**Kick-off: follower cart for parcels and order picking**

Parcel carriers and depot operators tell us that their people push heavy trolleys all shift. We will offer a delivery cart robot: a battery-driven cart with an open goods tub that follows its picker indoors, across yards and along pavements.

Targets:
- Payload 300 kg of loose goods, with their centre up to 250 mm above the load floor. The floor must take an item of 750 x 450 mm.
- Follows at 6 km/h on the level and climbs a 10% ramp fully laden.
- The cart's centre turns on a radius of 1.0 m or less. Driving straight, it passes a 900 mm doorway. It is no longer than 1,750 mm.
- On rough paving one wheel may stand 25 mm higher or lower than the rest. The cart must still drive and hold its brakes there. Ground clearance is at least 100 mm.
- Empty mass 129 kg, which is its share of the van's tail lift.
- Eight hours of work on a charge, on a 24 V system to suit the depots' chargers. One person must be able to change the battery from the side with the goods aboard.
- Protection to IP54, for rain and wheel spray.
- Safety-rated detection of people ahead and behind, and an emergency stop within reach at both ends.

We expect to sell 100 carts a year. The works cost should stay below 14,000 euros a cart, and all tooling must pay for itself within the first 200 carts. Processes and suppliers are open.

Please come back with a layout, the sums behind it, and a verdict on each target. Where something is missed or still has to be tested, say so plainly.

**Design reasoning**

**What 450 kg asks of the wheels**

The brief allows 129 + 300 = 429 kg. I size for 450 kg, so that some growth doesn't upset the sums. That is 4.4 kN, or 1.1 kN a wheel on average. In the layout below, the load floor's middle lies 115 mm ahead of the axles' middle, so a front wheel carries (1.5 + 2.9 x 525 / 410) / 4 = 1.3 kN, doubled to 2.6 kN for potholes. Pneumatic 4.00-8 tyres, 400 mm across, suit paving and keep the axles high enough for the ground clearance.

On the ramp, gravity takes 441 N and rolling at 2% another 88 N. At 0.2 m radius that makes 106 Nm, or 53 Nm an axle with both driven.

**Turning within a metre**

Skid steering needs no steering parts, but the wheels must slide sideways: 0.7 x 4.4 kN x 0.41 m = 1,270 Nm of yaw. Over a 590 mm track that is 2.1 kN a side, or 430 Nm of wheel torque on each side, against 106 Nm in all for the ramp. Steering only the front axle gives 820 / tan 26° = 1.7 m. With both axles steering against each other, the radius is 410 / tan 26° = 0.84 m. So both axles steer.

Each axle has an upright gearmotor, a crank and two tie rods. At 30° of crank the inner wheel turns 30° and the outer 23°. Standing still, each front tyre scrubs with about 0.7 x 1.3 kN x 35 mm = 32 Nm. The two wheels can roll opposite ways through their open differential, even with the brake on. Through levers of 89 and 78 mm the crank needs 56 Nm straight ahead, and about 58 Nm at full lock, where the levers have shifted. The gearmotor gives 80 Nm rated and 120 Nm peak.

The half-shaft's joint must lie on the steering axis, so one long kingpin can't pass. Each knuckle swivels on two short 20 mm pins, above and below the joint. The wheel's mid-plane is 70 mm outboard and the bush centres are 82 mm apart: 2.6 x 70 / 82 = 2.2 kN a bush, or 5.5 MPa on 20 x 20 mm of bronze. The pins are case-hardened and ground, and the knuckles are milled from 6061.

The chassis is only 270 mm wide, which leaves the tyres about 15 mm at full lock with the axles level.

**Two motors, four wheels on the ground**

Four wheel motors would need four controllers, brakes and encoders. The cost aim decides for one bought transaxle an axle: 800 W, 40:1, with an open differential. It gives 60 Nm continuously against 53 Nm. At 92 rpm the cart runs 1.257 m x 92 / 60 = 1.93 m/s, or 6.9 km/h. The 6 Nm motor brakes hold 6 x 40 = 240 Nm an axle.

An open differential is useless once one wheel hangs free, for driving and for braking. With a rigid frame that can happen on the paving described, so the rear axle rocks about a lengthwise pivot. A saddle with two 16 mm pins turns in hangers between the frame rails. The upper plate has 7 mm to the frame rails, whose flat undersides end 129 mm out. That stops it at 3.1°, or 590 x sin 3.1° = 32 mm at the wheels. The front axle stays rigid and steadies the body.

**Carrying the goods**

The frame is 30 x 30 x 1.5 mm steel tube, sawn and welded, then drilled in one jig so that weld distortion doesn't shift the holes. The axle rails are the hard-worked members. When one front wheel hits a bump, it brings 2.6 kN against 1.3 kN at the other, and the rail on its side takes 3.9 / 2 + 1.3 x 295 / 179 = 4.1 kN. That comes in two equal loads about 127 mm from the rail's ends: 260 Nm on 1,460 mm³ gives 178 MPa, below the 235 MPa of S235. That rules out yielding only: fatigue at the lugs' welds, where the stress peaks, has to be worked out. Aluminium tube would save mass but soften at every weld. The mass target goes into the covers instead: 5052 sheet, cut by laser and bent where needed.

A plywood deck stands 74 mm above the chassis lid on four brackets and two stays. That gap gives a 55 mm high lidar its view to all sides, broken by the brackets, stays and a few cables. The tub's floor lies on the deck, so the tub only contains the goods. An injection tool of this size can't pay back over 200 carts, and a hand laminate costs hours on each one. I vacuum-form 3.5 mm ASA, with 3° of draft and rounded edges. Console and pod shell are printed in PA12, which needs no tool.

The wheel must reach over the knuckle to keep the offset at 70 mm, so its rim is a deep barrel. From solid, each would start as 224 x 73 mm of bar, about 7.8 kg. Sand casting in A356 needs only a pattern and a core box. The barrel's inside stays as cast and tapers for draft; bead seats and web are turned. The web's centre bore sits on the hub's pilot, which carries the wheel load.

**Energy, stopping and cables**

I assume motion half the time at 1.5 m/s: 88 N x 1.5 / 0.7 = 189 W, so 94 W on average. Brake coils add 22 W and the electronics 41 W. Eight hours take 1.26 kWh, and a 25.6 V, 60 Ah pack holds 1.54 kWh. It rides on a drawer in acetal guides, which stops 100 mm out with its weight still just over the guides. There its leads are unplugged.

A safety scanner at each end and two stop buttons feed a safety relay. It drops both contactors, takes the torque off the drives and cuts the brake coils' current, so that the springs apply the brakes, whatever the software does. The drives' supply leads follow the left top rail and the signal loom the right. While the cart drives, only the rear axle's leads cross a moving joint, in slack bows.

**Building and reaching it**

The welded frame gets its bulkheads, belly plate and guides. The electronics plate is fitted out on the bench and slides in from one end; then come the side panels. The axles, complete but for hubs and wheels, lift in from below. End panels, harnesses, battery and lid follow, then deck with tub and pod, and last the wheels. For service the deck lifts off as one after ten M8 screws and two plugs. The fuse block has its own door; the main fuse is reached under the lid.

**Verdicts**

- Payload: at 300 kg, spread over the floor, the axle rails don't yield. Their welds, the deck, its brackets and stays have to be worked out before the test. The floor is flat over about 860 x 505 mm against 750 x 450 mm, apart from six low screw heads: met.
- Speed 6.9 km/h against 6 and ramp 53 of 60 Nm: met by calculation. Following itself is to be tested.
- Turning radius 0.84 m against 1.0 m, length 1,560 mm against 1,750 mm: met. Width is 694 mm straight, for a 900 mm doorway: met. At full lock the tyres span about 825 mm.
- Uneven ground 32 mm against 25 mm: met. Clearance is about 115 mm, below the belly screws and the fully rocked kingpin heads, which leaves 15 mm above the limit for the tyres to squash: met if they squash less under load, still to be measured.
- Empty mass: missed. I estimate 143 kg, still to be weighed. Without its 16 kg pack the cart weighs 127 kg: may the pack go up the tail lift separately? That leaves only 2 kg for the flank scanners, the bend monitor and any error in my estimate, so the cart must be weighed with them aboard. Otherwise at least 14 kg must come out, plus what they add.
- 24 V: the pack gives 25.6 V, but it isn't shown that the depots' chargers suit its LiFePO4 cells: what are their charging voltage, current and plug? Battery change from the side: met with the wheels straight, 10 mm clear of the rear tyre; at full left lock the rear left tyre stands in the drawer's way, so the controller must straighten the wheels before a low pack shuts the cart down, which isn't in the model yet. Eight hours: to be tested.
- IP54: to be tested, above all at the scanner sockets, which rely on a rubber washer. The transaxles, steering gearboxes, steering encoders and isolator face the spray with no IP class specified; they must be ordered to IP54.
- Detection and stops: fitted at both ends; stopping distance to be tested. The flanks are watched only by the lidar, which isn't safety-rated: missed. They need safety-rated scanners too, with fields that still let the cart through a doorway, and more inputs on the safety relay, whose four are taken. The scanners' places and fields have to be worked out.
- Cost: not costed, nor is the tooling's pay-back within 200 carts: the parts, the tub's mould and the rim's pattern and core box need quotes. Two transaxles, the formed tub, printed shells, sand-cast rims and laser-cut sheet serve it.

I put the laden cart's centre of mass 630 mm up. Until the rear axle meets its stop, the body rolls about a line from the outer front tyre to the rear pivot. At full lock this passes 167 mm beside that centre and 513 mm below it, so the inner front wheel lifts at 167 / 513 = 0.33 g. On the stop, the cart would tip at about 0.4 g. Both are estimates to be tested. Protection against tipping in bends: missed. Only software holds the cart to 0.15 g there; top speed at full lock would bring 1.93² / (0.84 x 9.81) = 0.45 g. A safety-rated monitor of speed and steering angle must stop the cart, through a further input of the safety relay, before that wheel lifts; its limit has to be worked out.

Some weak spots stay open. The drawer's plunger has 9 mm of thread in acetal and needs a metal bush, and the guide screws bear straight on that plastic and need metal sleeves. The steering crank and the computer are tight for fingers and need more room. Some pieces aren't located until they are screwed, some screw heads sit close to walls, and some sockets and glands lack a lead-in: locating edges, clearance and chamfers must be added.

**Before it may turn among people**

The bend monitor, the flank scanners and the relay's further inputs aren't in the model below yet. They hold up the cart's release.

design.py (build123d, millimetres) builds the pieces and their assembly, and ends with product, the parts list, where each made piece names the folder of its shop programs. Its other words: bodies: what moves as one, the first standing still; joins: how the copies of a body hold; joints: a tree, each at 0 in the pose drawn; flexible: thin and springy; stops: copies that meet at the end of a range; loops: pins that close a linkage; couples: gears, screws, belts and cables; rolls: how it runs on the floor; order: each copy with the way it comes from, and how far; show: about six seconds of the product at work; along: threaded on before the wire is fixed; bends: pressed aside as the other moves; carries: the load of its use; yearly: how many are made in a year; spec: the ratings, loads, sizes and flows of such a product; drives: what moves each axis; tools: tool points with their payload; harnesses: wires and cables with their ends, holds and runs, cut to length. Part 1 of 4:

FILE: design.py
"""EffiBOT follower cart: an open tub on a narrow chassis with two driven and steered axles."""

import collections
import functools
import math

from build123d import *


# Running gear
WHEELBASE = 820
AXLE_X = WHEELBASE / 2
TYRE_D = 400
AXLE_Z = TYRE_D / 2
KINGPIN_Y = 225
SCRUB = 70  # kingpin to the wheel's mid-plane
LOCK = 30
STOP_ANGLE = 32  # of the inner wheel
STEER = {"front": -3, "rear": 5}
VALVE_ANGLE = {"front": 32, "rear": 25}
# The payload is rated with its centre up to 250 above the tub's floor. In a bend the controller holds the speed to 0.15 g: 1.1 m/s at full lock.

# Fasteners
PITCH = {3: 0.5, 4: 0.7, 5: 0.8, 6: 1, 8: 1.25, 10: 1.5}
CORE = {3: 2.5, 4: 3.3, 5: 4.2, 6: 5, 8: 6.8, 10: 8.5}
CLEAR = {3: 3.4, 4: 4.5, 5: 5.5, 6: 6.6, 8: 9, 10: 11}
CAP_HEAD = {3: (5.5, 2.5), 4: (7, 3), 5: (8.5, 4), 6: (10, 5), 8: (13, 6), 10: (16, 8)}  # ISO 4762: head, key
BUTTON_HEAD = {4: (7.6, 2.5), 5: (9.5, 3), 6: (10.5, 4), 8: (14, 5), 10: (17.5, 6)}  # ISO 7380: head, key
WASHER = {5: (5.3, 15, 1.2), 8: (8.4, 24, 2), 10: (10.5, 20, 2)}  # ISO 7093 on plastics and wood, ISO 7089 for M10
RIVET_NUT = {6: (9, 14), 10: (13, 20)}  # hole, length
CLINCH_HOLE, CLINCH_D, CLINCH_H = 5.4, 7.9, 2  # self-clinching nut M4
STANDOFF_D, STANDOFF_H = 4.2, 10
SEAL_T, SEAL_SQUEEZED = 2, 1.6
LEAD_IN = 0.5
EDGE_BREAK = 0.3  # on the open cut edges of pieces too long for the tumbler
THREAD_DEPTH = 18  # M8 in aluminium
SPLINE_D, SPLINE_ROOT, SPLINE_W, SPLINES = 22, 18, 5, 6  # ISO 14, 6 x 18 x 22
SLIP, PILOT_PLAY = 0.04, 0.1
RELIEF_R = 1

# Welded frame
TUBE, TUBE_WALL, TUBE_R = 30, 1.5, 3
FRAME_Y = 132  # outer faces
FRAME_BOTTOM, FRAME_TOP = 125, 452
FRAME_X = 592
RAIL_Y = FRAME_Y - TUBE / 2
INNER_Y = FRAME_Y - TUBE
RAIL_Z = FRAME_TOP - TUBE / 2
TOP_RAIL_L = 1180
CORNER_X = FRAME_X - TUBE / 2
POST_X = 240
POST_L = FRAME_TOP - TUBE - FRAME_BOTTOM
SEAT_Z = 271  # underside of the axle rails
MID_Z = SEAT_Z + TUBE / 2
LOW_Z = FRAME_BOTTOM + TUBE / 2
AXLE_RAIL_L = CORNER_X - POST_X - TUBE
AXLE_RAIL_X = (CORNER_X + POST_X) / 2
STUB_L = 48
SILL_L, SILL_T = 2 * POST_X - TUBE, 6
LUG = 25
AXLE_BOLTS = [(u, y) for u in (-28, 28) for y in (LUG / 2 - INNER_Y, INNER_Y - LUG / 2)]
VENT_D = 4

# Panels
SIDE_T, COVER_T, BELLY_T, PLATE_T = 3, 2, 6, 3
SIDE_Y = FRAME_Y + SIDE_T
SIDE_L = 1190
FRAME_HOLE = 7  # ISO 273 coarse; the frame is drilled in one jig after welding
END_X = FRAME_X + COVER_T
CHASSIS_TOP = FRAME_TOP + COVER_T
ARCH_L, ARCH_TOP = 270, SEAT_Z + 2
TOP_SCREWS_X = (-575, -223, 223, 575)
CORNER_SCREWS_Z = (145, 235, 373)
POST_SCREWS_Z = (279, 300)
AXLE_RAIL_SCREW_X = 546
END_SCREWS_Z = (165, 300, 395)
LID_L, LID_GAP, LID_GASKET_W = 960, 0.5, 20
LID_SCREWS_X = range(-455, 456, 130)
LID_BAR_X = LID_L / 2 - LID_GASKET_W + TUBE / 2
LID_BAR_SCREWS = [((LID_GASKET_W - TUBE) / 2, y) for y in (-42, 42)]
BULKHEAD_SCREW_Y, CROSS_SCREW_Y = 70, 45
SILL_SCREWS_X = (-150, 0, 150)
SIDE_SCREWS = [(x, RAIL_Z) for x in TOP_SCREWS_X] + [
    (way * x, z) for way in (1, -1)
    for x, heights in ((CORNER_X, CORNER_SCREWS_Z), (POST_X, POST_SCREWS_Z), (AXLE_RAIL_SCREW_X, [MID_Z])) for z in heights]
END_SCREWS = [(y, z) for y in (-RAIL_Y, RAIL_Y) for z in END_SCREWS_Z]
LID_SCREWS = [(x, y) for x in LID_SCREWS_X for y in (-RAIL_Y, RAIL_Y)]
LID_END_SCREWS = [(way * (LID_BAR_X + x), y) for way in (1, -1) for x, y in LID_BAR_SCREWS]
BULKHEAD_SCREWS = [(y, z) for y in (-BULKHEAD_SCREW_Y, BULKHEAD_SCREW_Y) for z in (LOW_Z, MID_Z)]
CROSS_SCREWS = [(x, y) for x in (-POST_X, POST_X) for y in (-CROSS_SCREW_Y, CROSS_SCREW_Y)]
SILL_SCREWS = [(x, y) for x in SILL_SCREWS_X for y in (-RAIL_Y, RAIL_Y)]
PANEL_HOLE, M32_HOLE, M16_HOLE, M12_HOLE = 22.3, 32.3, 16.2, 12.2  # 22.3: IEC 60947-5-1
SERVICE_AT, CHARGE_AT, KEY_SWITCH_AT, AERIAL_AT = (-38, 341), (-13, 291), (15, 346), (128, 413)
SIDE_TIES = [(49, 383)]
ISOLATOR_AT, ISOLATOR_HOLE = (-170, 365), 52
BUZZER_AT = (295, 385)
ISOLATOR_SCREWS = [(x, y) for x in (-27, 27) for y in (-27, 27)]
BODY_SOCKET_AT, SCANNER_SOCKET_AT = (535, -45), (535, 45)
DOOR_X, DOOR_Z, DOOR_LAP = (2, 214), (317, 431), 15  # the fuse door
DOORWAY = [(low + DOOR_LAP, high - DOOR_LAP) for low, high in (DOOR_X, DOOR_Z)]
DOOR_STUDS = [(x, z) for x in (DOOR_X[0] + 40, DOOR_X[1] - 40) for z in (DOOR_Z[0] + DOOR_LAP / 2, DOOR_Z[1] - DOOR_LAP / 2)]
LIDAR_AT, LIDAR_D, LIDAR_H, LIDAR_HOLE = (120, 0), 76, 55, 22
LIDAR_SCREWS = [(x, y) for x in (-20, 20) for y in (-20, 20)]

# Deck and its brackets
DECK_L, DECK_W, DECK_T, DECK_TOP = 1560, 690, 15, 545
DECK_Z = DECK_TOP - DECK_T
DECK_NOSE_R, DECK_CORNER_R, DECK_EDGE_R = 480, 170, 3
DECK_HOLE_D = 25
DECK_FLOAT_D = 11  # round M8: takes up the scatter of frame, bends and coat
TEE_NUT, TEE_FLANGE, TEE_SEAT = (10, 11), (22, 1.5), (23, 2)  # diameter, length
BRACKET_X, BRACKET_W, BRACKET_T, BRACKET_R, BRACKET_Z = 380, 88, 8, 12, 378
BRACKET_REACH = 110
BRACKET_BOLT_X, BRACKET_BOLTS_Z = 358, (391, RAIL_Z)
BRACKET_TOP_HOLES = [(-24, 85), (24, 85)]
STAY_REACH, STAY_LEG, STAY_T, STAY_R, STAY_RELIEF = 48, 38, 5, 6, 2
STAY_SCREW_X, STAY_TOP_HOLE = 24, 30
STAY_SCREWS = [(-STAY_SCREW_X, z) for z in BRACKET_BOLTS_Z]

# Tub
TUB_L, TUB_W, TUB_R, TUB_EDGE_R = 1238, 664, 55, 12
TUB_WALL = 3.5
TUB_DRAFT, WELL_DRAFT = 3, 3
TUB_ROWS = [  # x, height at the side, crown
    (-640, 46, 34), (-560, 94, 44), (-480, 137, 43), (-400, 173, 33), (-320, 200, 19), (-240, 218, 8), (-160, 231, 2), (-80, 241, 0),
    (0, 250, 0), (80, 258, 0), (160, 266, 0), (240, 273, 0), (320, 280, 0), (400, 286, 0), (480, 285, 0), (560, 259, 0), (640, 212, 0)]
CROWN = [(-340, -0.28), (-300, 0.36), (-235, 0.82), (-130, 0.98), (0, 1), (130, 0.98), (235, 0.82), (300, 0.36), (340, -0.28)]  # y, share
WELL_X, WELL_W, WELL_R, WELL_FLOOR_R = (-336, 565), 546, 30, 20
TUB_BOLTS = [(x, y) for x in (-280, 120, 520) for y in (-150, 150)]
TUB_DRAINS = [(0, -220), (0, 220)]
TUB_HOLE_D = 11  # lets the tub grow in the sun
HOOD_CABLE_AT, HOOD_CABLE_D = (-485, 0), M12_HOLE

# Rear console, in the tub's frame
CONSOLE_W, SHELL_WALL = 170, 3
CONSOLE_SIDE = [(-592, 55), (-362, 55), (-362, 204), (-548, 238)]
CONSOLE_NOSE_X = -391  # the wedge ends in a land of 1.5
CONSOLE_BED = 0.05  # sealant line
CONSOLE_SCREWS = [(x, y) for x in (-550, -440) for y in (-77, 77)]
CONSOLE_STOP_DROP = 32

# Control pod
POD_X, POD_W = 622, 202
POD_SIDE = [(0, 0), (125, 0), (125, 28), (35, 77), (0, 77)]
POD_R = 10
POD_BUTTON_AT = (56, 31)
POD_SIDE_SCREWS = [(20, 7), (102, 7), (12, 69)]
POD_SCREWS = [(x, y) for x in (36, 108) for y in (-70, 70)]
POD_GLAND_AT = (34, 0)
KEYS = [(x, y) for y in (19, -19) for x in (-42, 0, 42)]
KEY_CAP_D, KEY_HOLE_D, KEY_GAP = 11, 16, 0.3
FOIL_L, FOIL_W, FOIL_T = 196, 84, 0.15
FACE_SCREWS = [(x, y) for x in (-91, 91) for y in (-36, 36)]
LAMPS, LAMP_D = [(-64, 0), (64, 0)], 5.4
KEYPAD_L, KEYPAD_W, KEYPAD_DEPTH, BOARD_T = 142, 62, 10, 1.6
KEYPAD_SCREWS = [(x, y) for x in (-62, 62) for y in (-26, 26)] + [(20, 0), (-20, 0)]
PILOT_D = 2.3

# Scanners
PROFILE, PROFILE_SLOT = 20, 6  # slotted profile 20 x 20, slot 6
PROFILE_Y = (-92, 72)
PROFILE_Z = (128, 450)
PROFILE_SCREWS = [(y, z) for y in PROFILE_Y for z in (200, 370)]
HOOD_Y, HOOD_Z, HOOD_REACH, HOOD_CORNER_R = (-106, 82), (168, 266), 62, 32
HOOD_SCREWS = [(y, z) for y in PROFILE_Y for z in (192, 242)]
SCANNER_Y, SCANNER_DEPTH, SCANNER_H = (-78, 44), (6, 50), 92
LIGHT_Y, LIGHT_DEPTH, LIGHT_H = -106, (7, 43), 78
SCANNER_SCREWS = [(-60, 30), (26, 30)]
SCANNER_CLIP_Z = 345

# Axle carrier, about the middle of the axle
CARRIER_T, CARRIER_GAP = 12, 52  # the gap from the axle to each plate
CARRIER_TOP = CARRIER_GAP + CARRIER_T
LUG_TOP = SEAT_Z + TUBE - AXLE_Z
CARRIER_W, CARRIER_TIP_R = 88, 28
CHEEK_Y, CHEEK_T = 155, 20
CHEEK_MID = CHEEK_Y + CHEEK_T / 2
CHEEK_SCREW_U = 34
CHEEK_SCREWS = [(u, y) for u in (-CHEEK_SCREW_U, CHEEK_SCREW_U) for y in (-CHEEK_MID, CHEEK_MID)]
DOWELS, DOWEL_D, DOWEL_L, DOWEL_SEAT_D = [(0, -CHEEK_MID), (0, CHEEK_MID)], 6, 20, 5.98
KINGPINS = [(0, -KINGPIN_Y), (0, KINGPIN_Y)]
KINGPIN_D, KINGPIN_L, KINGPIN_HEAD, KINGPIN_HEAD_T, KINGPIN_PCD = 20, 34, 48, 5, 35
KINGPIN_CLOCK = 30
WINDOWS_Y, WINDOW = (-92, 0, 92), (48, 72)
STOP_AT = (-20, -39)

# Pivot of the rear axle, which rocks until its upper plate meets an axle rail
ROCKING, ROCK = "rear", 3.1
SADDLE_T, SADDLE_W, SADDLE_Y, SADDLE_U, SADDLE_ARM_W = 25, 78, 99, 77, 32
SADDLE_RING_D, SADDLE_BORE, SADDLE_R, SADDLE_FOOT_Y, SADDLE_FOOT_T = 100, 74, 9, 74, 13
PIVOT_W = CARRIER_TOP + SADDLE_T / 2
PIVOT_D, PIVOT_L, PIVOT_SEAT_D, PIVOT_SEAT_L = 16, 45, 15.98, 22
PIVOT_BUSH = (PIVOT_D + SLIP, 22, 28)  # ISO 2795: bore as sized after pressing, outside, flange
BUSH_L, BUSH_FLANGE_T, END_PLAY = 17, 3, 0.2
HANGER_T, HANGER_LUG_H, HANGER_END_H, HANGER_EYE = 20, 15, 18, 19
HANGER_U = SADDLE_U + END_PLAY + BUSH_FLANGE_T
HANGER_SEAT = LUG_TOP - HANGER_LUG_H - PIVOT_W
HANGER_SEAT_Y, HANGER_STOCK = (INNER_Y - LUG - 3, SADDLE_Y), 1
HANGER_BOLT_Y = INNER_Y - LUG / 2
HANGER_BOLTS = [(way * (HANGER_U + HANGER_T / 2), y) for way in (1, -1) for y in (-HANGER_BOLT_Y, HANGER_BOLT_Y)]

# Transaxle
SPIGOT_D, AXLE_TUBE_D, AXLE_TUBE_BORE, HALF_SHAFT_D = 40, 34, 26, 20
FLANGE_T, FLANGE_BOLTS = 12, [(u, w) for u in (-31, 31) for w in (-13, 13)]
LAYSHAFT_U, MOTOR_U = 54.4, 95
FIRST_STAGE, FINAL_STAGE = 6.4, 6.25
CASE_Y, MOTOR_Y, BRAKE_Y, ENCODER_Y = (-125, -59), (-59, 41), (41, 80), (80, 106)
LEAD_W, MOTOR_LEAD_Y, SIGNAL_LEAD_Y = 43, 8, 90  # where the leads come out, along the axle
RACE_R, BELL_R, BELL_MOUTH, BOOT_R = 20, 26, 8, 28  # ball-type constant-velocity joint, centred on the kingpin

# Steering
CRANK_U, CRANK_R, CRANK_SPREAD, CRANK_T, CRANK_HUB_R = -10, 78, 16, 15, 21
CRANK_PINS = [(-CRANK_R, CRANK_SPREAD), (-CRANK_R, -CRANK_SPREAD)]
PINCH_U, PINCH_END, SLIT_W = 13.6, 24, 2
STEERING_RATIO = 308
GEARBOX_D, GEARBOX_H, GEARBOX_PILOT, GEARBOX_PCD, GEARBOX_THREAD = 72, 90, 40, 62, 16
STEER_MOTOR_D, STEER_MOTOR_H = 63, 75
ANGLE_SENSOR_D, ANGLE_SENSOR_H, ANGLE_SENSOR_SCREWS = 48, 14, [(0, -31), (0, 31)]
ANGLE_LEAD = Plane.YZ.rotated((0, 0, 22)).offset(ANGLE_SENSOR_D / 2 + 4)
BALL_AT, ARM_ELBOW, ARM_T, ARM_R = (-89, -20), (-34, 62), 10, 12
ARM_SCREWS, ARM_HOLE_D = [(-24, 62), (24, 62)], 8.2
BALL_W, ROD_END_L, ROD_END_THREAD = 14, 43, 20  # DIN ISO 12240-4, series K, M10
TIE_SPAN = math.dist((CRANK_U - CRANK_R, CRANK_SPREAD), (BALL_AT[0], KINGPIN_Y + BALL_AT[1]))
TIE_ROD_L, TIE_ROD_THREAD, TIE_ROD_HEX = 134, 30, 14

# Knuckle and stub axle, outward from the kingpin
BEARING_BORE, BEARING_D, BEARING_W, BEARING_V = 30, 55, 32, 43  # hub bearing DAC 30550032
BEARING_END = BEARING_V + BEARING_W
SEAT_D, HOUSING_D = BEARING_BORE + 0.01, BEARING_D - 0.02  # k6, N7
KNUCKLE_W, KNUCKLE_V, KNUCKLE_NOSE_R = 75, (39, 82), 24
BUSH_D, BUSH_FLANGE_D = 26, 32  # ISO 2795
THRUST_D, THRUST_T, DUST_SEAL_T = 44, 1, 4  # the washers are picked in steps of 0.1 to give the end play
KNUCKLE_TOP = CARRIER_GAP - THRUST_T - BUSH_FLANGE_T
KNUCKLE_BOTTOM = END_PLAY - KNUCKLE_TOP
FORK_GAP, FORK_R, SHOULDER_D, ABUTMENT_D = 60, 3, 49, 38
BORE_GROOVE_D, BORE_GROOVE_W = 58, 2.15  # DIN 472
STEM_D, STEM_V, NUT_SEAT_D, NUT_SEAT_V, HUB_WASHER = 16, (84, 102), 36, 88, (17, 30, 3)
HUB_NUT_FLATS, HUB_NUT_H, STAKE_COLLAR, STAKE_H, STAKE_D = 24, 8, (16.5, 19), 3, 4
STUB_FLANGE_D, STUB_FLANGE_V, HUB_PCD = 72, (94, 104), 56

# Wheel, outward from the kingpin
DISC_D, DISC_T, DISC_V = 224, 6, 104
RING_D, RING_T = 156, 4
HUB_D, HUB_V, PILOT_HUB_D, HUB_BORE = 148, (84, 118), 100, 16
WEB_V = DISC_V - 5  # the rim's web lies between hub and disc
WHEEL_PCD, RIM_PCD, BOLT_ANGLE = 125, 190, 30
VALVE_HOLE_D, VALVE_HOLE_R = 26, 78
BEAD_D, BEAD_W, TYRE_BORE = 202, 68, 197.5  # rim 2.50-8
RIM_FLANGE_T, RIM_BORE, RIM_LIP_BORE, RIM_LIP_W = 5, 194, 178, 12
VALVE_V, VALVE_D = 70, 10
TYRE_SIDE = [(113, 34), (117, 42), (132, 48), (155, 51), (178, 49), (192, 44)]  # radius, half width
TREAD_EDGE, GROOVES, GROOVE_W, GROOVE_R, SIPES = (197, 34), (-24, -8, 8, 24), 3, 195, 60
TYRE_RIBS, TYRE_RIB_R = [(140, 48.5), (171, 49.3)], 2.5  # radius, half width

# Battery drawer
BATTERY_X, BATTERY_Y, BATTERY_H = (-180, 115), (-75, 120), 150
BATTERY_SCREWS = [(-150, 20), (85, 20)]
TRAY_X, TRAY_Z, TRAY_LIP = (-200, 165), 142, 34
GUIDE_L, GUIDE_W, GUIDE_H, GUIDE_GROOVE = 2 * FRAME_Y - 2, 30, 29, (16.5, 2.5)
GUIDE_FLOOR = TRAY_Z - FRAME_BOTTOM
GUIDE_STEP, GUIDE_RAMP, GUIDE_FLARE = (INNER_Y - 2, SILL_T + 2), 4, 7  # over the sills; the mouths fall 30 degrees and rise 45
GUIDE_X = (TRAY_X[0] + 16, TRAY_X[1] - 16)
GUIDE_SCREWS, GUIDE_LOCK = [(23, -72), (23, 72)], (8, 92)
PLUNGER_D, DRAWER_TRAVEL = 6, (14, 100)  # the plunger locks the drawer at home, then runs in a slot that stops it half out
BELLY_THREADS = [(GUIDE_X[1] + x, y) for x, y in GUIDE_SCREWS] + [(GUIDE_X[0] - x, y) for x, y in GUIDE_SCREWS]
STRAP_W, STRAP_T, STRAP_BOW = 20, 2, 10
HATCHWAY_L, HATCHWAY_Z = 410, (141, 298)
HATCH_L, HATCH_Z = 430, (FRAME_BOTTOM, 314)
HATCH_STUDS = [(x, z) for x in (-190, 0, 190) for z in (133, 306)]
GASKET_T, GASKET_SQUEEZED = 3, 2
GASKET_STOP = {5: (5.3, 8), 6: (6.4, 10)}  # bore, outside

# Electronics plate
PLATE_Z = SEAT_Z + TUBE
PLATE_TOP = PLATE_Z + PLATE_T
PLATE_W = 2 * INNER_Y - 6  # clears the weld beads
TERMINAL_H, BUSBAR_SPAN, BUSBAR_T, STUD_SPAN = 40, 45, 2, 30
STUD_PAIR = [(-STUD_SPAN / 2, 0), (STUD_SPAN / 2, 0)]
BLOCK_STUDS = {"switched": (30, 0), "minus": (30, 27), "steady": (30, -27)}
UNITS = {  # places on the plate, screws
    "Main fuse": ([(75, 55, 0)], [(0, -21), (0, 21)]),
    "Contactor": ([(0, 55, 0), (-75, 55, 0)], [(-18, -25), (18, 25)]),
    "Fuse block": ([(-165, 55, 0)], [(-50, 25), (-50, -30)]),
    "Converter": ([(-279, 52, 0)], [(0, -40), (0, 40)]),
    "Safety relay": ([(-296, -38, 0)], [(0, -38), (0, 38)]),
    "Computer": ([(135, -40, 0)], [(x, y) for x in (-45, 45) for y in (-50, 50)]),
    "Network switch": ([(302, -15, 0)], [(0, -60), (0, 60)]),
    "Drive controller": ([(530, 0, 0), (-530, 0, 180)], [(x, y) for x in (-28, 28) for y in (-71, 71)]),
}
STEER_DRIVER_AT, STEER_DRIVER_SCREWS = (-436, 372), [(-35, 0), (35, 0)]
BOARD_AT, BOARD_L, BOARD_W = (-150, -45), 140, 90
BOARD_SCREWS = [(x, y) for x in (-64, 0, 64) for y in (-39, 39)]
POD_NETS = ["+3V3", "GND", "SDA", "SCL", "START", "LAMP"]
BUTTON_NETS = ["START", "GND", "LAMP", "GND"]
UNIT_NETS = ["PC_24V", "NET_24V", "KEY_FEED", "KEY", "ENABLE", "BRAKE_FEED", *["CANH"] * 3, "GND", "GND", "KEY", "GND", "SAFE", "GND", *["CANL"] * 3]
GLANDS = {"Motor gland": (62, -52), "Signal gland": (62, 38)}
GLAND_WAYS = {"encoder": (4.5, 2.5), "brake": (-4.5, 2.5), "angle": (0, -5)}  # in the signal gland's insert
MOTOR_HOLE_D, COLLAR_D, COLLAR_T = 82, 100, 6
COLLAR_SQUEEZE = 2.5  # closed-cell foam, which follows the gearbox while the rear axle rocks
BEAD_REACH = 12  # of the sealant, from the plate's edge
POWER_TIES_X = (-410, -290, -90, 35, 160, 285, 410)
SIGNAL_TIES_X = (-410, -325, -240, -150, -60, 80, 220, 315, 410)
FLOOR_TIES = [(125, 91), (-38, 91), (-195, 6), (-110, 6)]
BATTERY_TIE, CHARGE_TIE = (215, 278), (80, 265)
PANEL_SOCKET_H, PANEL_THREAD, AERIAL_JACK = 12, 12, (68, -25, 28)
TIE_MOUNT, TIE_MOUNT_H = 18, 6

# Sockets of the bought units: plug, mouth, way out, row
PLUGS = {"SB50": (35.5, 16, 15), "XT60": (15.5, 8.2, 8), "XT90": (21, 10, 10), "Powerpole 3": (24, 8, 8), "RJ45": (13.5, 13, 13),
         "Micro-Fit 2x1": (6.9, 3.9, 6), "Micro-Fit 2x2": (6.9, 6.9, 6), "Micro-Fit 2x3": (9.9, 6.9, 6), "Micro-Fit 2x4": (12.9, 6.9, 6), "Mini-Fit 2x1": (9.6, 5.4, 9),
         "Mini-Fit 2x2": (9.6, 9.6, 9), "USB-A": (16, 8, 12),
         "pluggable 3.81 2": (8.4, 11, 6), "pluggable 3.81 4": (16, 11, 6), "pluggable 3.81 6": (23.6, 11, 6), "pluggable 3.81 7": (27.5, 11, 6),
         "pluggable 3.81 8": (31.3, 11, 6)}
X, Y, Z = Vector(1, 0, 0), Vector(0, 1, 0), Vector(0, 0, 1)
SOCKETS = {
    "Battery": {"power": ("SB50", (BATTERY_X[1] + 18, 60, 80), X, Y), "charge": ("XT60", (BATTERY_X[1] + 10, -10, 110), X, Y)},
    "Contactor": {"coil": ("Micro-Fit 2x2", (12, -28, 18), -Y, X)},
    "Fuse block": {"front": ("XT90", (0, -20, 44), Z, Y), "rear": ("XT90", (-28, -20, 44), Z, Y), "logic": ("Mini-Fit 2x1", (-32, 20, 44), Z, Y)},
    "Converter": {"in": ("Mini-Fit 2x1", (0, 15, 32), Z, Y), "out": ("Micro-Fit 2x1", (14, -20, 32), Z, Y)},
    "Safety relay": {"rear": ("pluggable 3.81 7", (-32, -20, 32), Z, X), "front": ("pluggable 3.81 7", (0, -20, 32), Z, X),
                     "board": ("pluggable 3.81 6", (32, -20, 32), Z, X), "drives": ("pluggable 3.81 8", (-22, 20, 32), Z, X),
                     "coils": ("pluggable 3.81 8", (22, 20, 32), Z, X)},
    "Computer": {"bus": ("pluggable 3.81 4", (-42, -25, 48), Z, Y), "lan": ("RJ45", (42, 22, 48), Z, Y), "usb": ("USB-A", (-62, 15, 28), -X, Y)},
    "Network switch": {"supply": ("pluggable 3.81 2", (-16, -38, 34), Z, Y), "rear": ("RJ45", (14, -28, 34), Z, Y),
                       "front": ("RJ45", (14, 2, 34), Z, Y), "computer": ("RJ45", (-14, 32, 34), Z, Y), "lidar": ("RJ45", (-14, -2, 34), Z, Y)},
    "Drive controller": {"motor": ("Powerpole 3", (20, -40, 38), Z, Y), "encoder": ("Micro-Fit 2x4", (22, 50, 38), Z, Y), "supply": ("XT90", (-22, -4, 38), Z, Y),
                         "can": ("Micro-Fit 2x2", (-26, -28, 38), Z, Y), "steering": ("Mini-Fit 2x2", (-26, 24, 38), Z, Y)},
    "Steering controller": {"supply": ("Mini-Fit 2x2", (30, 16, 26), Z, X), "motor": ("Mini-Fit 2x1", (-30, 16, 26), Z, X),
                            "angle": ("Micro-Fit 2x3", (20, -2, 26), Z, X)},
}

YELLOW = "#fbc20c paint"
CENTRE = [(0, 0)]
STANDING = (Align.CENTER, Align.CENTER, Align.MIN)
FACING_Y = Plane((0, 0, 0), X, Y)


# Features

def block(x, y, z, mode=Mode.ADD):
    with Locations((min(x), min(y), min(z))):
        Box(abs(x[1] - x[0]), abs(y[1] - y[0]), abs(z[1] - z[0]), align=Align.MIN, mode=mode)


def about(size, middle=0):
    return middle - size / 2, middle + size / 2


def circle_of(d, count, start=0, middle=(0, 0)):
    turns = [math.radians(start + k * 360 / count) for k in range(count)]
    return [(middle[0] + d / 2 * math.cos(a), middle[1] + d / 2 * math.sin(a)) for a in turns]


def shifted(points, by):
    return [(x + by[0], y + by[1]) for x, y in points]


def pad(x, y, z, radius, plane=Plane.XY, mode=Mode.ADD):
    with BuildSketch(plane.offset(z[0]), mode=Mode.PRIVATE) as outline:
        with Locations((sum(x) / 2, sum(y) / 2)):
            RectangleRounded(x[1] - x[0], y[1] - y[0], radius)
    extrude(outline.sketch, z[1] - z[0], dir=plane.z_dir, mode=mode)


def boss(d, z, at=CENTRE, plane=Plane.XY, mode=Mode.ADD):
    with Locations(plane.offset(min(z))), Locations(*at):
        Cylinder(d / 2, abs(z[1] - z[0]), align=STANDING, mode=mode)


def holes(d, z, at=CENTRE, plane=Plane.XY):
    boss(d, z, at, plane, Mode.SUBTRACT)


def hexagon(flats, z, mode=Mode.ADD):
    with BuildSketch(Plane.XY.offset(z[0]), mode=Mode.PRIVATE) as outline:
        RegularPolygon(flats / 2, 6, major_radius=False)
    extrude(outline.sketch, z[1] - z[0], mode=mode)


def sink(d, z, at=CENTRE, plane=Plane.XY, size=LEAD_IN, below=False):
    """A chamfer at the mouth of holes that open at z."""
    radii = (d / 2 + size, d / 2) if below else (d / 2, d / 2 + size)
    with Locations(plane.offset(z if below else z - size)), Locations(*at):
        Cone(*radii, size, align=STANDING, mode=Mode.SUBTRACT)


def blind(d, depth, at, face):
    """Drilled holes that end in the drill's point."""
    holes(d, (-depth, 0), at, face)
    with Locations(face.offset(-depth - 0.3 * d)), Locations(*at):
        Cone(0, d / 2, 0.3 * d, align=STANDING, mode=Mode.SUBTRACT)


def tapped(d, depth, at, face):
    holes(d, (-depth, 0), at, face)
    blind(CORE[d], depth + 3 * PITCH[d], at, face)


def turned(profile, mode=Mode.ADD):
    """A profile of (diameter, z), revolved about Z."""
    with BuildSketch(Plane.XZ, mode=Mode.PRIVATE) as section:
        Polygon(*[(d / 2, z) for d, z in profile], align=None)
    revolve(section.sketch, Axis.Z, mode=mode)


def relieved(before, after):
    """A profile in two runs, with a half-round relief for the grinding wheel between them, revolved about Z."""
    half = [(d / 2, z) for d, z in (*after, (0, after[-1][1]), (0, before[0][1]), *before)]
    with BuildSketch(Plane.XZ, mode=Mode.PRIVATE) as section:
        with BuildLine():
            Polyline(*half)
            ThreePointArc(half[-1], (half[0][0] - RELIEF_R, half[0][1] - RELIEF_R), half[0])
        make_face()
    revolve(section.sketch, Axis.Z)


def flange(start, end, t, radius, height):
    """A flange that is bent up from the edge start to end, with the sheet on the right of that edge."""
    edge = Vector(end) - Vector(start)
    with BuildSketch(Plane(Vector(start), Z.cross(edge), edge), mode=Mode.PRIVATE) as section:
        with Locations((0, t + radius)):
            Circle(t + radius)
            Circle(radius, mode=Mode.SUBTRACT)
        Rectangle(t + radius, t + radius, align=Align.MIN, mode=Mode.INTERSECT)
        with Locations((radius, t + radius)):
            Rectangle(t, height - t - radius, align=Align.MIN)
    extrude(section.sketch, edge.length, dir=edge.normalized())


def link(a, ra, b, rb, mode=Mode.ADD):
    """Two circles and the tangents between them, in the open sketch."""
    a, b = Vector(a), Vector(b)
    lean = math.degrees(math.acos((ra - rb) / (b - a).length))
    left, right = [(b - a).normalized().rotate(Axis.Z, way * lean) for way in (1, -1)]
    Polygon(a + right * ra, b + right * rb, b + left * rb, a + left * ra, align=None, mode=mode)
    for middle, r in ((a, ra), (b, rb)):
        with Locations(middle):
            Circle(r, mode=mode)


def spline(z, play=0, mode=Mode.ADD):
    with BuildSketch(Plane.XY.offset(z[0]), mode=Mode.PRIVATE) as section:
        with PolarLocations(SPLINE_ROOT / 2, SPLINES):
            Rectangle(SPLINE_ROOT / 2, SPLINE_W - play)
        Circle((SPLINE_ROOT - play) / 2)
        Circle((SPLINE_D - play) / 2, mode=Mode.INTERSECT)
    extrude(section.sketch, z[1] - z[0], mode=mode)


def sockets(unit):
    for plug, mouth, out, row in SOCKETS[unit].values():
        long, wide, deep = PLUGS[plug]
        face = Plane(mouth, row, out)
        pad(about(long + 4), about(wide + 4), (-deep - 4, 0), 1, face)
        with Locations(face):
            block(about(long + 0.6), about(wide + 0.6), (-deep - 0.3, 0), Mode.SUBTRACT)
            block(about(long / 2), about(1.6), (-deep - 0.3, -0.5))  # contacts


def tube(z):
    pad(about(TUBE), about(TUBE), z, TUBE_R)
    pad(about(TUBE - 2 * TUBE_WALL), about(TUBE - 2 * TUBE_WALL), z, TUBE_R - TUBE_WALL, mode=Mode.SUBTRACT)


def wall_holes(d, wall, stations):
    for z in stations:
        holes(d, (TUBE / 2 - 2 * TUBE_WALL, TUBE / 2), plane=Plane((0, 0, z), Z, wall))
        sink(d, TUBE / 2, plane=Plane((0, 0, z), Z, wall))


def tips(part, length):
    """The short edges at the free corners of the highest flanges."""
    return [e for e in part.edges().group_by(Axis.Z)[-1] if abs(e.length - length) < 1e-3]


# Frame

def make_top_rail():
    with BuildPart() as rail:
        tube(about(TOP_RAIL_L))
        wall_holes(RIVET_NUT[6][0], X, [*TOP_SCREWS_X, -STAY_SCREW_X])
        wall_holes(RIVET_NUT[10][0], X, [-BRACKET_BOLT_X, BRACKET_BOLT_X])
        wall_holes(RIVET_NUT[6][0], -Y, LID_SCREWS_X)
    return rail.part


def make_corner_post():
    with BuildPart() as post:
        tube((0, POST_L))
        wall_holes(RIVET_NUT[6][0], X, [z - FRAME_BOTTOM for z in CORNER_SCREWS_Z])
        wall_holes(RIVET_NUT[6][0], Y, [z - FRAME_BOTTOM for z in END_SCREWS_Z])
    return post.part


def make_mirrored_corner_post():
    with BuildPart() as post:
        mirror(make_corner_post(), Plane.XZ)
    return post.part


def make_inner_post():
    with BuildPart() as post:
        tube((0, POST_L))
        wall_holes(RIVET_NUT[6][0], X, [z - FRAME_BOTTOM for z in POST_SCREWS_Z])
    return post.part


def make_axle_rail():
    with BuildPart() as rail:
        tube(about(AXLE_RAIL_L))
        wall_holes(RIVET_NUT[6][0], X, [AXLE_RAIL_SCREW_X - AXLE_RAIL_X])
    return rail.part


def frame_stub(screw):
    with BuildPart() as stub:
        tube((-STUB_L, 0))
        wall_holes(RIVET_NUT[screw][0], X, [BRACKET_BOLTS_Z[0] - FRAME_TOP + TUBE])
    return stub.part


def make_bracket_stub():
    return frame_stub(10)


def make_stay_stub():
    return frame_stub(6)


def make_cross_tube():
    with BuildPart() as cross:
        tube(about(2 * INNER_Y))
        wall_holes(RIVET_NUT[6][0], X, about(2 * BULKHEAD_SCREW_Y))
        wall_holes(RIVET_NUT[6][0], Y, about(2 * CROSS_SCREW_Y))
    return cross.part


def make_end_tube():
    with BuildPart() as cross:
        tube(about(2 * INNER_Y))
        wall_holes(VENT_D, -X, [0])
    return cross.part


def make_sill():
    with BuildPart() as sill:
        block(about(SILL_L), about(TUBE), (0, SILL_T))
        holes(6, (0, SILL_T), [(x, 0) for x in SILL_SCREWS_X])
    return sill.part


def make_lid_bar():
    with BuildPart() as bar:
        block(about(TUBE), about(2 * INNER_Y), (0, SILL_T))
        holes(6, (0, SILL_T), LID_BAR_SCREWS)
    return bar.part


def frame_lug(height, screw):
    with BuildPart() as lug:
        block(about(LUG), about(LUG), (-height, 0))
        holes(CLEAR[screw], (-height, 0))
    return lug.part


def make_axle_lug():
    return frame_lug(LUG_TOP - CARRIER_TOP, 10)


def make_hanger_lug():
    return frame_lug(HANGER_LUG_H, 8)


# Panels

def side_panel():
    sheet = (0, SIDE_T)
    pad(about(SIDE_L), (FRAME_BOTTOM, CHASSIS_TOP), sheet, 2)
    for x in (-AXLE_X, AXLE_X):
        pad(about(ARCH_L, x), (0, ARCH_TOP), sheet, 4, mode=Mode.SUBTRACT)
    holes(FRAME_HOLE, sheet, SIDE_SCREWS + STAY_SCREWS)
    holes(CLEAR[10], sheet, [(x, z) for x in about(2 * BRACKET_BOLT_X) for z in BRACKET_BOLTS_Z])
    holes(CLEAR[4], sheet, shifted(STEER_DRIVER_SCREWS, STEER_DRIVER_AT))


def make_right_panel():
    with BuildPart() as panel:
        side_panel()
        holes(PANEL_HOLE, (0, SIDE_T), [SERVICE_AT, CHARGE_AT])
        holes(M16_HOLE, (0, SIDE_T), [KEY_SWITCH_AT])
        holes(M12_HOLE, (0, SIDE_T), [AERIAL_AT])
        holes(CLEAR[4], (0, SIDE_T), SIDE_TIES)
    return panel.part


def make_left_panel():
    with BuildPart() as panel:
        side_panel()
        pad(about(HATCHWAY_L), HATCHWAY_Z, (0, SIDE_T), 3, mode=Mode.SUBTRACT)
        pad(*DOORWAY, (0, SIDE_T), 3, mode=Mode.SUBTRACT)
        holes(5, (0, SIDE_T), HATCH_STUDS + DOOR_STUDS)
        holes(ISOLATOR_HOLE, (0, SIDE_T), [ISOLATOR_AT])
        holes(PANEL_HOLE, (0, SIDE_T), [BUZZER_AT])
        holes(CLINCH_HOLE, (0, SIDE_T), shifted(ISOLATOR_SCREWS, ISOLATOR_AT))
    return panel.part


def make_end_panel():
    half, bend = FRAME_Y - 0.5, CHASSIS_TOP - 2 * COVER_T
    top = Plane((0, CHASSIS_TOP, END_X), -Z, Y)
    with BuildPart() as panel:
        block((-half, half), (FRAME_BOTTOM, bend), (0, COVER_T))
        flange((-half, bend), (half, bend), COVER_T, COVER_T, END_X - LID_L / 2 - LID_GAP)
        holes(FRAME_HOLE, (0, COVER_T), END_SCREWS)
        holes(CLEAR[5], (0, COVER_T), [(-y, z) for y, z in PROFILE_SCREWS])
        holes(M16_HOLE, (-COVER_T, 0), [BODY_SOCKET_AT, SCANNER_SOCKET_AT], top)
    return panel.part


def make_lid():
    with BuildPart() as lid:
        pad(about(LID_L), about(2 * FRAME_Y - 1), (0, COVER_T), 2)
        holes(FRAME_HOLE, (0, COVER_T), LID_SCREWS + LID_END_SCREWS)
        holes(LIDAR_HOLE, (0, COVER_T), [LIDAR_AT])
        holes(CLEAR[4], (0, COVER_T), shifted(LIDAR_SCREWS, LIDAR_AT))
    return lid.part


def make_lid_gasket():  # soft closed-cell EPDM, self-adhesive
    with BuildPart() as gasket:
        pad(about(LID_L), about(2 * RAIL_Y + LID_GASKET_W), (0, GASKET_T), 2)
        pad(about(LID_L - 2 * LID_GASKET_W), about(2 * RAIL_Y - LID_GASKET_W), (0, GASKET_T), 2, mode=Mode.SUBTRACT)
        holes(GASKET_STOP[6][1], (0, GASKET_T), LID_SCREWS + LID_END_SCREWS)
    return gasket.part


def make_bulkhead():
    with BuildPart() as wall:
        pad(about(2 * FRAME_Y - 1), (FRAME_BOTTOM, SEAT_Z - 3), (0, COVER_T), 2)
        pad(about(2 * INNER_Y - 6), (FRAME_BOTTOM, PLATE_Z - 1), (0, COVER_T), 2)
        holes(FRAME_HOLE, (0, COVER_T), BULKHEAD_SCREWS)
    return wall.part


def make_belly_plate():
    with BuildPart() as belly:
        pad(about(WHEELBASE - ARCH_L), about(2 * SIDE_Y), (0, BELLY_T), 3)
        holes(FRAME_HOLE, (0, BELLY_T), CROSS_SCREWS + SILL_SCREWS)
        holes(5, (0, BELLY_T), BELLY_THREADS)
    return belly.part


def unit_screws():
    return [(Location((x, y, 0), turn) * Pos(*screw)).position for places, screws in UNITS.values() for x, y, turn in places for screw in screws]


def make_electronics_plate():
    sheet = (0, PLATE_T)
    with BuildPart() as plate:
        pad(about(TOP_RAIL_L), about(PLATE_W), sheet, 4)
        holes(FRAME_HOLE, sheet, CROSS_SCREWS)
        holes(CLINCH_HOLE, sheet, unit_screws())
        holes(STANDOFF_D, sheet, shifted(BOARD_SCREWS, BOARD_AT))
        for way, screw, bolts in ((1, 10, AXLE_BOLTS), (-1, 8, HANGER_BOLTS)):
            axle = Plane((way * AXLE_X, 0, 0), X * way, Z)
            holes(CLEAR[screw], sheet, bolts, axle)
            holes(MOTOR_HOLE_D, sheet, [(CRANK_U, 0)], axle)
            holes(M32_HOLE, sheet, GLANDS.values(), axle)
    return plate.part


def make_motor_collar():  # seals the plate round the steering gearbox
    with BuildPart() as collar:
        boss(COLLAR_D, (0, COLLAR_T))
        holes(GEARBOX_D - 2 * COLLAR_SQUEEZE, (0, COLLAR_T))
    return collar.part


def make_busbar():
    with BuildPart() as bar:
        pad(about(BUSBAR_SPAN + 18), about(18), (0, BUSBAR_T), 4)
        holes(CLEAR[6], (0, BUSBAR_T), [(x, 0) for x in about(BUSBAR_SPAN)])
    return bar.part


# Battery drawer and fuse door

def make_battery_guide():
    end, roof, ramp = GUIDE_L / 2, GUIDE_FLOOR + GUIDE_GROOVE[1], GUIDE_RAMP / math.tan(math.radians(30))
    stop = BATTERY_Y[1]  # for the tray's outer lip
    half = [(GUIDE_STEP[0], 0), GUIDE_STEP, (end, GUIDE_STEP[1]), (end, GUIDE_FLOOR - GUIDE_RAMP), (end - ramp, GUIDE_FLOOR),
            (stop - GUIDE_FLARE, GUIDE_FLOOR), (stop, GUIDE_FLOOR + GUIDE_FLARE), (stop, GUIDE_H)]
    with BuildPart() as guide:
        with BuildSketch(Plane.YZ):
            Polygon(*half, *[(-y, z) for y, z in half[::-1]], align=None)
        extrude(amount=GUIDE_W)
        block((0, GUIDE_GROOVE[0]), about(GUIDE_L), (GUIDE_FLOOR, roof), Mode.SUBTRACT)
        holes(CLEAR[5], (0, GUIDE_H), GUIDE_SCREWS)
        tapped(10, GUIDE_H - roof + 2 * PITCH[10], [GUIDE_LOCK], Plane.XY.offset(GUIDE_H))
    return guide.part


def make_battery_tray():
    """Its wide outer lip stops on the guides, and keeps a drawer out that is the wrong way round."""
    near, far = BATTERY_Y[0] + COVER_T, BATTERY_Y[1] - COVER_T
    lock_x, lock_y = GUIDE_X[1] + GUIDE_LOCK[0], GUIDE_LOCK[1]
    with BuildPart() as tray:
        block(TRAY_X, (near + 4, far), (0, COVER_T))
        fillet(tray.edges().filter_by(Axis.Z).group_by(Axis.Y)[0], 8)
        block(BATTERY_X, (near, far), (0, COVER_T))
        flange((TRAY_X[0], far), (TRAY_X[1], far), COVER_T, COVER_T, TRAY_LIP)
        flange((BATTERY_X[1], near), (BATTERY_X[0], near), COVER_T, COVER_T, TRAY_LIP)
        fillet(tips(tray, COVER_T), 4)
        holes(CLEAR[6], about(2 * FRAME_Y), BATTERY_SCREWS, Plane.XZ)
        holes(CLEAR[PLUNGER_D], (0, COVER_T), [(lock_x, lock_y)])
        with BuildSketch():
            SlotCenterPoint((lock_x, lock_y - sum(DRAWER_TRAVEL) / 2), (lock_x, lock_y - DRAWER_TRAVEL[0]), CLEAR[PLUNGER_D])
        extrude(amount=COVER_T, mode=Mode.SUBTRACT)
    return tray.part


def make_drawer_strap():
    (left, z), (right, _) = BATTERY_SCREWS
    under = [(left - 12, 0), (left + 14, 0), (left + 50, STRAP_BOW), (right - 50, STRAP_BOW), (right - 14, 0), (right + 12, 0)]
    with BuildPart() as strap:
        with BuildSketch(Plane.XY.offset(z)):
            Polygon(*under, *shifted(under[::-1], (0, STRAP_T)), align=None)
        extrude(amount=STRAP_W / 2, both=True)
        holes(CLEAR[6], (-STRAP_T, 0), BATTERY_SCREWS, Plane.XZ)
    return strap.part


PLUNGER_THREAD = 9


def make_drawer_plunger():
    with BuildPart() as plunger:
        turned([*shank(PLUNGER_D, 14), (PLUNGER_D, -PLUNGER_THREAD), (10, -PLUNGER_THREAD), (10, 12), (21, 17), (21, 23), (17, 25), (0, 25)])
        hexagon(12, (0, 5))
    return plunger.part


def make_hatch():
    with BuildPart() as hatch:
        pad(about(HATCH_L), HATCH_Z, (0, SIDE_T), 8)
        holes(6, (0, SIDE_T), HATCH_STUDS)
    return hatch.part


def make_hatch_gasket():  # soft closed-cell EPDM, self-adhesive
    with BuildPart() as gasket:
        pad(about(HATCH_L), HATCH_Z, (0, GASKET_T), 8)
        pad(about(HATCHWAY_L), HATCHWAY_Z, (0, GASKET_T), 3, mode=Mode.SUBTRACT)
        holes(GASKET_STOP[5][1], (0, GASKET_T), HATCH_STUDS)
    return gasket.part


def make_fuse_door():
    with BuildPart() as door:
        pad(DOOR_X, DOOR_Z, (0, SIDE_T), 8)
        holes(6, (0, SIDE_T), DOOR_STUDS)
    return door.part


def make_door_gasket():  # soft closed-cell EPDM, self-adhesive
    with BuildPart() as gasket:
        pad(DOOR_X, DOOR_Z, (0, GASKET_T), 8)
        pad(*DOORWAY, (0, GASKET_T), 3, mode=Mode.SUBTRACT)
        holes(GASKET_STOP[5][1], (0, GASKET_T), DOOR_STUDS)
    return gasket.part


# Deck

def make_deck_bracket():
    half, bend = BRACKET_W / 2, DECK_Z - BRACKET_T - BRACKET_R
    with BuildPart() as bracket:
        block((-half, half), (BRACKET_Z, bend), (0, BRACKET_T))
        flange((-half, bend), (half, bend), BRACKET_T, BRACKET_R, BRACKET_REACH)
        fillet(tips(bracket, BRACKET_T) + list(bracket.edges().filter_by(Axis.Z).group_by(Axis.Y)[0]), 4)
        holes(CLEAR[10], (0, BRACKET_T), [(BRACKET_BOLT_X - BRACKET_X, z) for z in BRACKET_BOLTS_Z])
        holes(DECK_FLOAT_D, (-DECK_Z, BRACKET_T - DECK_Z), BRACKET_TOP_HOLES, Plane.XZ)
    return bracket.part


def make_mirrored_deck_bracket():
    with BuildPart() as bracket:
        mirror(make_deck_bracket(), Plane.YZ)
    return bracket.part


def make_deck_stay():
    t, r = STAY_T, STAY_R
    bend, edge = DECK_Z - t - r, t + r + STAY_RELIEF
    with BuildPart() as stay:
        block((edge, STAY_REACH), (BRACKET_Z, bend), (0, t))
        block((t + r, edge), (BRACKET_Z, FRAME_TOP), (0, t))
        flange((t + r, BRACKET_Z), (t + r, FRAME_TOP), t, r, STAY_LEG)
        flange((edge, bend), (STAY_REACH, bend), t, r, STAY_LEG)
        fillet(tips(stay, t), 4)
        holes(CLEAR[6], (0, t), [(z, STAY_SCREW_X) for z in BRACKET_BOLTS_Z], Plane.YZ)
        holes(DECK_FLOAT_D, (-DECK_Z, t - DECK_Z), [(STAY_TOP_HOLE, STAY_SCREW_X)], Plane.XZ)
    return stay.part


def deck_bolts():
    right = [(x + dx, -SIDE_Y - out) for x in about(2 * BRACKET_X) for dx, out in BRACKET_TOP_HOLES] + [(-STAY_SCREW_X, -SIDE_Y - STAY_TOP_HOLE)]
    return right + [(-x, -y) for x, y in right]


def deck_cable_holes():
    return [(POD_X + POD_GLAND_AT[0], POD_GLAND_AT[1]), (-BODY_SOCKET_AT[0], -BODY_SOCKET_AT[1])]

def make_deck():
    y = DECK_W / 2
    x = DECK_L / 2 - DECK_NOSE_R + math.sqrt(DECK_NOSE_R ** 2 - y ** 2)
    with BuildPart() as deck:
        with BuildSketch() as plan:
            with BuildLine():
                for way in (1, -1):
                    ThreePointArc((way * x, -y), (way * DECK_L / 2, 0), (way * x, y))
                    Line((-x, way * y), (x, way * y))
            make_face()
            fillet(plan.vertices(), DECK_CORNER_R)
        extrude(amount=DECK_T)
        fillet(deck.edges().group_by(Axis.Z)[-1], DECK_EDGE_R)
        holes(CLEAR[8], (0, DECK_T), TUB_BOLTS + TUB_DRAINS)
        holes(TEE_NUT[0], (0, DECK_T), deck_bolts())
        holes(TEE_SEAT[0], (DECK_T - TEE_SEAT[1], DECK_T), deck_bolts())
        holes(CLEAR[5], (0, DECK_T), shifted(POD_SCREWS, (POD_X, 0)))
        holes(DECK_HOLE_D, (0, DECK_T), deck_cable_holes())
    return deck.part


# Tub and rear console

@functools.cache
def above_tub(inset):
    """All that lies above the tub's crowned top, or above a skin that far below it."""
    grid = [[Vector(x, y, side + crown * share) for y, share in CROWN] for x, side, crown in TUB_ROWS]
    rows, columns = len(TUB_ROWS) - 1, len(CROWN) - 1
    with BuildPart(mode=Mode.PRIVATE) as sky:
        for i, row in enumerate(grid):
            points = []
            for k, p in enumerate(row):
                along, across = grid[min(i + 1, rows)][k] - grid[max(i - 1, 0)][k], row[min(k + 1, columns)] - row[max(k - 1, 0)]
                points.append((p.Y, p.Z - inset / along.cross(across).normalized().Z))
            with BuildSketch(Plane.YZ.offset(row[0].X)):
                with BuildLine():
                    Spline(*points)
                    Polyline(points[-1], (points[-1][0], 400), (points[0][0], 400), points[0])
                make_face()
        loft()
    return sky.part


@functools.cache
def tub_body(inset):
    """The tub as a solid, or the room under its skin."""
    with BuildPart(mode=Mode.PRIVATE) as body:
        with BuildSketch(Plane.XY.offset(-inset)):
            RectangleRounded(TUB_L - 2 * inset, TUB_W - 2 * inset, TUB_R - inset)
        extrude(amount=320, taper=TUB_DRAFT)
        with BuildSketch(Plane.XY.offset(TUB_WALL - inset)):
            with Locations((sum(WELL_X) / 2, 0)):
                RectangleRounded(WELL_X[1] - WELL_X[0] + 2 * inset, WELL_W + 2 * inset, WELL_R + inset)
        extrude(amount=320, taper=-WELL_DRAFT, mode=Mode.SUBTRACT)
        add(above_tub(inset), mode=Mode.SUBTRACT)
        top = max(body.faces(), key=lambda face: face.bounding_box().min.Z)
        fillet(top.edges(), TUB_EDGE_R - inset)
        fillet(body.faces().filter_by(Axis.Z).sort_by(Axis.Z)[1].edges(), WELL_FLOOR_R + inset)
    return body.part


@functools.cache
def on_hood(x, y):
    """The plane that touches the tub's hood there."""
    point, normal = min(above_tub(0).find_intersection_points(Axis((x, y, 0), Z)), key=lambda hit: hit[0].Z)
    return Plane(point, Y.cross(normal), normal if normal.Z > 0 else -normal)


def make_tub():
    with BuildPart() as tub:
        add(tub_body(0))
        add(tub_body(TUB_WALL), mode=Mode.SUBTRACT)
        holes(TUB_HOLE_D, (0, TUB_WALL), TUB_BOLTS + TUB_DRAINS)
        holes(HOOD_CABLE_D, (-2 * TUB_WALL, TUB_WALL), plane=on_hood(*HOOD_CABLE_AT))
        for screw in CONSOLE_SCREWS:
            holes(CLEAR[5], (-2 * TUB_WALL, TUB_WALL), plane=on_hood(*screw))
    return tub.part


def console_stop_face():
    foot, peak = [Vector(x, 0, z) for x, z in (CONSOLE_SIDE[0], CONSOLE_SIDE[-1])]
    up = (peak - foot).normalized()
    return Plane(peak - up * CONSOLE_STOP_DROP, Y, up.cross(Y))


def make_console():
    with BuildPart() as console:
        with BuildSketch(Plane.XZ):
            Polygon(*CONSOLE_SIDE, align=None)
        extrude(amount=CONSOLE_W / 2, both=True)
        fillet(console.edges(), 2)
        with BuildSketch(Plane.XZ):
            Polygon(*CONSOLE_SIDE, align=None)
            offset(amount=-SHELL_WALL, kind=Kind.INTERSECTION)
        extrude(amount=CONSOLE_W / 2 - SHELL_WALL, both=True, mode=Mode.SUBTRACT)
        for screw in CONSOLE_SCREWS:
            pad(about(22), about(14.4), (-3, 15), 2, on_hood(*screw))
            holes(6, (-3, 10), plane=on_hood(*screw))
        add(above_tub(-CONSOLE_BED), mode=Mode.INTERSECT)
        split(bisect_by=Plane.YZ.offset(CONSOLE_NOSE_X), keep=Keep.BOTTOM)
        holes(PANEL_HOLE, (-SHELL_WALL, 0), plane=console_stop_face())
    return console.part


# Control pod

def pod_outline(inset=0):
    with BuildSketch(mode=Mode.PRIVATE) as outline:
        Polygon(*POD_SIDE, align=None)
        fillet(outline.vertices().filter_by(lambda v: v.Y > 0), POD_R)
        if inset:
            offset(amount=-inset)
    return outline.sketch


def pod_face():
    low, high = [Vector(x, 0, z) for x, z in POD_SIDE[2:4]]
    return Plane((low + high) / 2 + (high - low).normalized() * 3, Y, Y.cross(high - low))


def make_pod_shell():
    half = POD_W / 2
    with BuildPart() as pod:
        extrude(Plane.XZ * pod_outline(), half, both=True)
        extrude(Plane.XZ * pod_outline(SHELL_WALL), half, both=True, mode=Mode.SUBTRACT)
        for way in (1, -1):
            boss(11, (way * half, way * (half - 12)), POD_SIDE_SCREWS, Plane.XZ)
            holes(PILOT_D, (way * half, way * (half - 12)), POD_SIDE_SCREWS, Plane.XZ)
        boss(13, (0, 11), POD_SCREWS)
        holes(6, (0, 11), POD_SCREWS)
        holes(M12_HOLE, (0, SHELL_WALL), [POD_GLAND_AT])
        holes(KEY_HOLE_D, (-SHELL_WALL, 0), KEYS, pod_face())
        holes(LAMP_D, (-SHELL_WALL, 0), LAMPS, pod_face())
        boss(7, (-KEYPAD_DEPTH, -1), KEYPAD_SCREWS, pod_face())
        holes(PILOT_D, (-KEYPAD_DEPTH, -1.5), KEYPAD_SCREWS, pod_face())
        holes(8, (-100, -20), KEYPAD_SCREWS, pod_face())  # for the driver
        boss(7, (-KEYPAD_DEPTH, -1), FACE_SCREWS, pod_face())
        holes(PILOT_D, (-KEYPAD_DEPTH, 0), FACE_SCREWS, pod_face())
    return pod.part


def make_pod_side():
    with BuildPart() as side:
        extrude(pod_outline(), COVER_T)
        holes(PANEL_HOLE, (0, COVER_T), [POD_BUTTON_AT])
        holes(CLEAR[3], (0, COVER_T), POD_SIDE_SCREWS)
    return side.part


def make_keypad_foil():  # self-adhesive; the keys are pressed through it
    with BuildPart() as foil:
        pad(about(FOIL_L), about(FOIL_W), (0, FOIL_T), 5)
        holes(LAMP_D, (0, FOIL_T), LAMPS)
        holes(CLEAR[3], (0, FOIL_T), FACE_SCREWS)
    return foil.part


def make_keypad_board():
    with BuildPart() as board:
        pad(about(KEYPAD_L), about(KEYPAD_W), (0, BOARD_T), 2)
        holes(3.2, (0, BOARD_T), KEYPAD_SCREWS)
    return board.part


def make_control_board():
    with BuildPart() as board:
        pad(about(BOARD_L), about(BOARD_W), (0, BOARD_T), 2)
        holes(3.2, (0, BOARD_T), BOARD_SCREWS)
    return board.part


# Scanner mount

def make_scanner_rail():
    face, mouth = PROFILE / 2, PROFILE_SLOT / 2
    slot = [(face, mouth), (face - 1.8, mouth), (face - 1.8, 6), (face - 3, 6), (3.4, 2.1)]
    with BuildPart() as rail:
        with BuildSketch():
            Rectangle(PROFILE, PROFILE)
            chamfer(vertices(), 1)
            with PolarLocations(0, 4):
                Polygon(*slot, *[(x, -y) for x, y in slot[::-1]], align=None, mode=Mode.SUBTRACT)
        extrude(amount=PROFILE_Z[1] - PROFILE_Z[0])
    return rail.part


def make_scanner_hood():
    low, high = HOOD_Z[0] + 2 * COVER_T, HOOD_Z[1] - 2 * COVER_T
    with BuildPart() as hood:
        block(HOOD_Y, (low, high), (0, COVER_T))
        flange((HOOD_Y[0], high), (HOOD_Y[1], high), COVER_T, COVER_T, HOOD_REACH)
        flange((HOOD_Y[1], low), (HOOD_Y[0], low), COVER_T, COVER_T, HOOD_REACH)
        fillet(tips(hood, COVER_T), HOOD_CORNER_R)
        holes(CLEAR[5], (0, COVER_T), HOOD_SCREWS)
        holes(CLEAR[5], (-low, -HOOD_Z[0]), SCANNER_SCREWS, Plane.XZ)
    return hood.part


# Axle carrier and steering

def kingpin_screws():
    left = circle_of(KINGPIN_PCD, 3, KINGPIN_CLOCK, KINGPINS[1])
    return left + [(-u, -y) for u, y in left]


def carrier_plate():
    plate = (0, CARRIER_T)
    with BuildSketch(mode=Mode.PRIVATE) as outline:
        Rectangle(CARRIER_W, 2 * (CHEEK_Y + CHEEK_T))
        for way in (1, -1):
            link((0, way * (CHEEK_Y + CHEEK_T)), CARRIER_W / 2, (0, way * KINGPIN_Y), CARRIER_TIP_R)
    extrude(outline.sketch, CARRIER_T, dir=Z)
    holes(KINGPIN_D, plate, KINGPINS)
    sink(KINGPIN_D, CARRIER_T, KINGPINS)
    holes(5, plate, kingpin_screws())
    holes(CLEAR[8], plate, CHEEK_SCREWS)
    holes(DOWEL_D, plate, DOWELS)


def make_upper_plate():
    with BuildPart() as plate:
        carrier_plate()
        holes(10, (0, CARRIER_T), AXLE_BOLTS)
        holes(GEARBOX_PILOT + 0.3, (0, CARRIER_T), [(CRANK_U, 0)])
        holes(CLEAR[6], (0, CARRIER_T), circle_of(GEARBOX_PCD, 4, 45, (CRANK_U, 0)))
        holes(4, (0, CARRIER_T), shifted(ANGLE_SENSOR_SCREWS, (CRANK_U, 0)))
    return plate.part


def make_lower_plate():
    with BuildPart() as plate:
        carrier_plate()
        for y in WINDOWS_Y:
            pad(about(WINDOW[0]), about(WINDOW[1], y), (0, CARRIER_T), 12, mode=Mode.SUBTRACT)
    return plate.part


def make_cheek():
    with BuildPart() as cheek:
        block(about(CARRIER_W), about(2 * CARRIER_GAP), (0, CHEEK_T))
        holes(SPIGOT_D, (0, CHEEK_T))
        sink(SPIGOT_D, CHEEK_T)
        sink(SPIGOT_D, 0, below=True)
        holes(CLEAR[8], (0, CHEEK_T), FLANGE_BOLTS)
        holes(8, (0, CHEEK_T), [(STOP_AT[0], -STOP_AT[1])])
        for way in (1, -1):
            edge = Plane((0, way * CARRIER_GAP, CHEEK_T / 2), X, Y * way)
            tapped(8, THREAD_DEPTH, [(u, 0) for u in about(2 * CHEEK_SCREW_U)], edge)
            holes(DOWEL_SEAT_D, (-DOWEL_L / 2 - 1, 0), plane=edge)
            blind(DOWEL_D - 0.2, DOWEL_L / 2 + 2, CENTRE, edge)
    return cheek.part
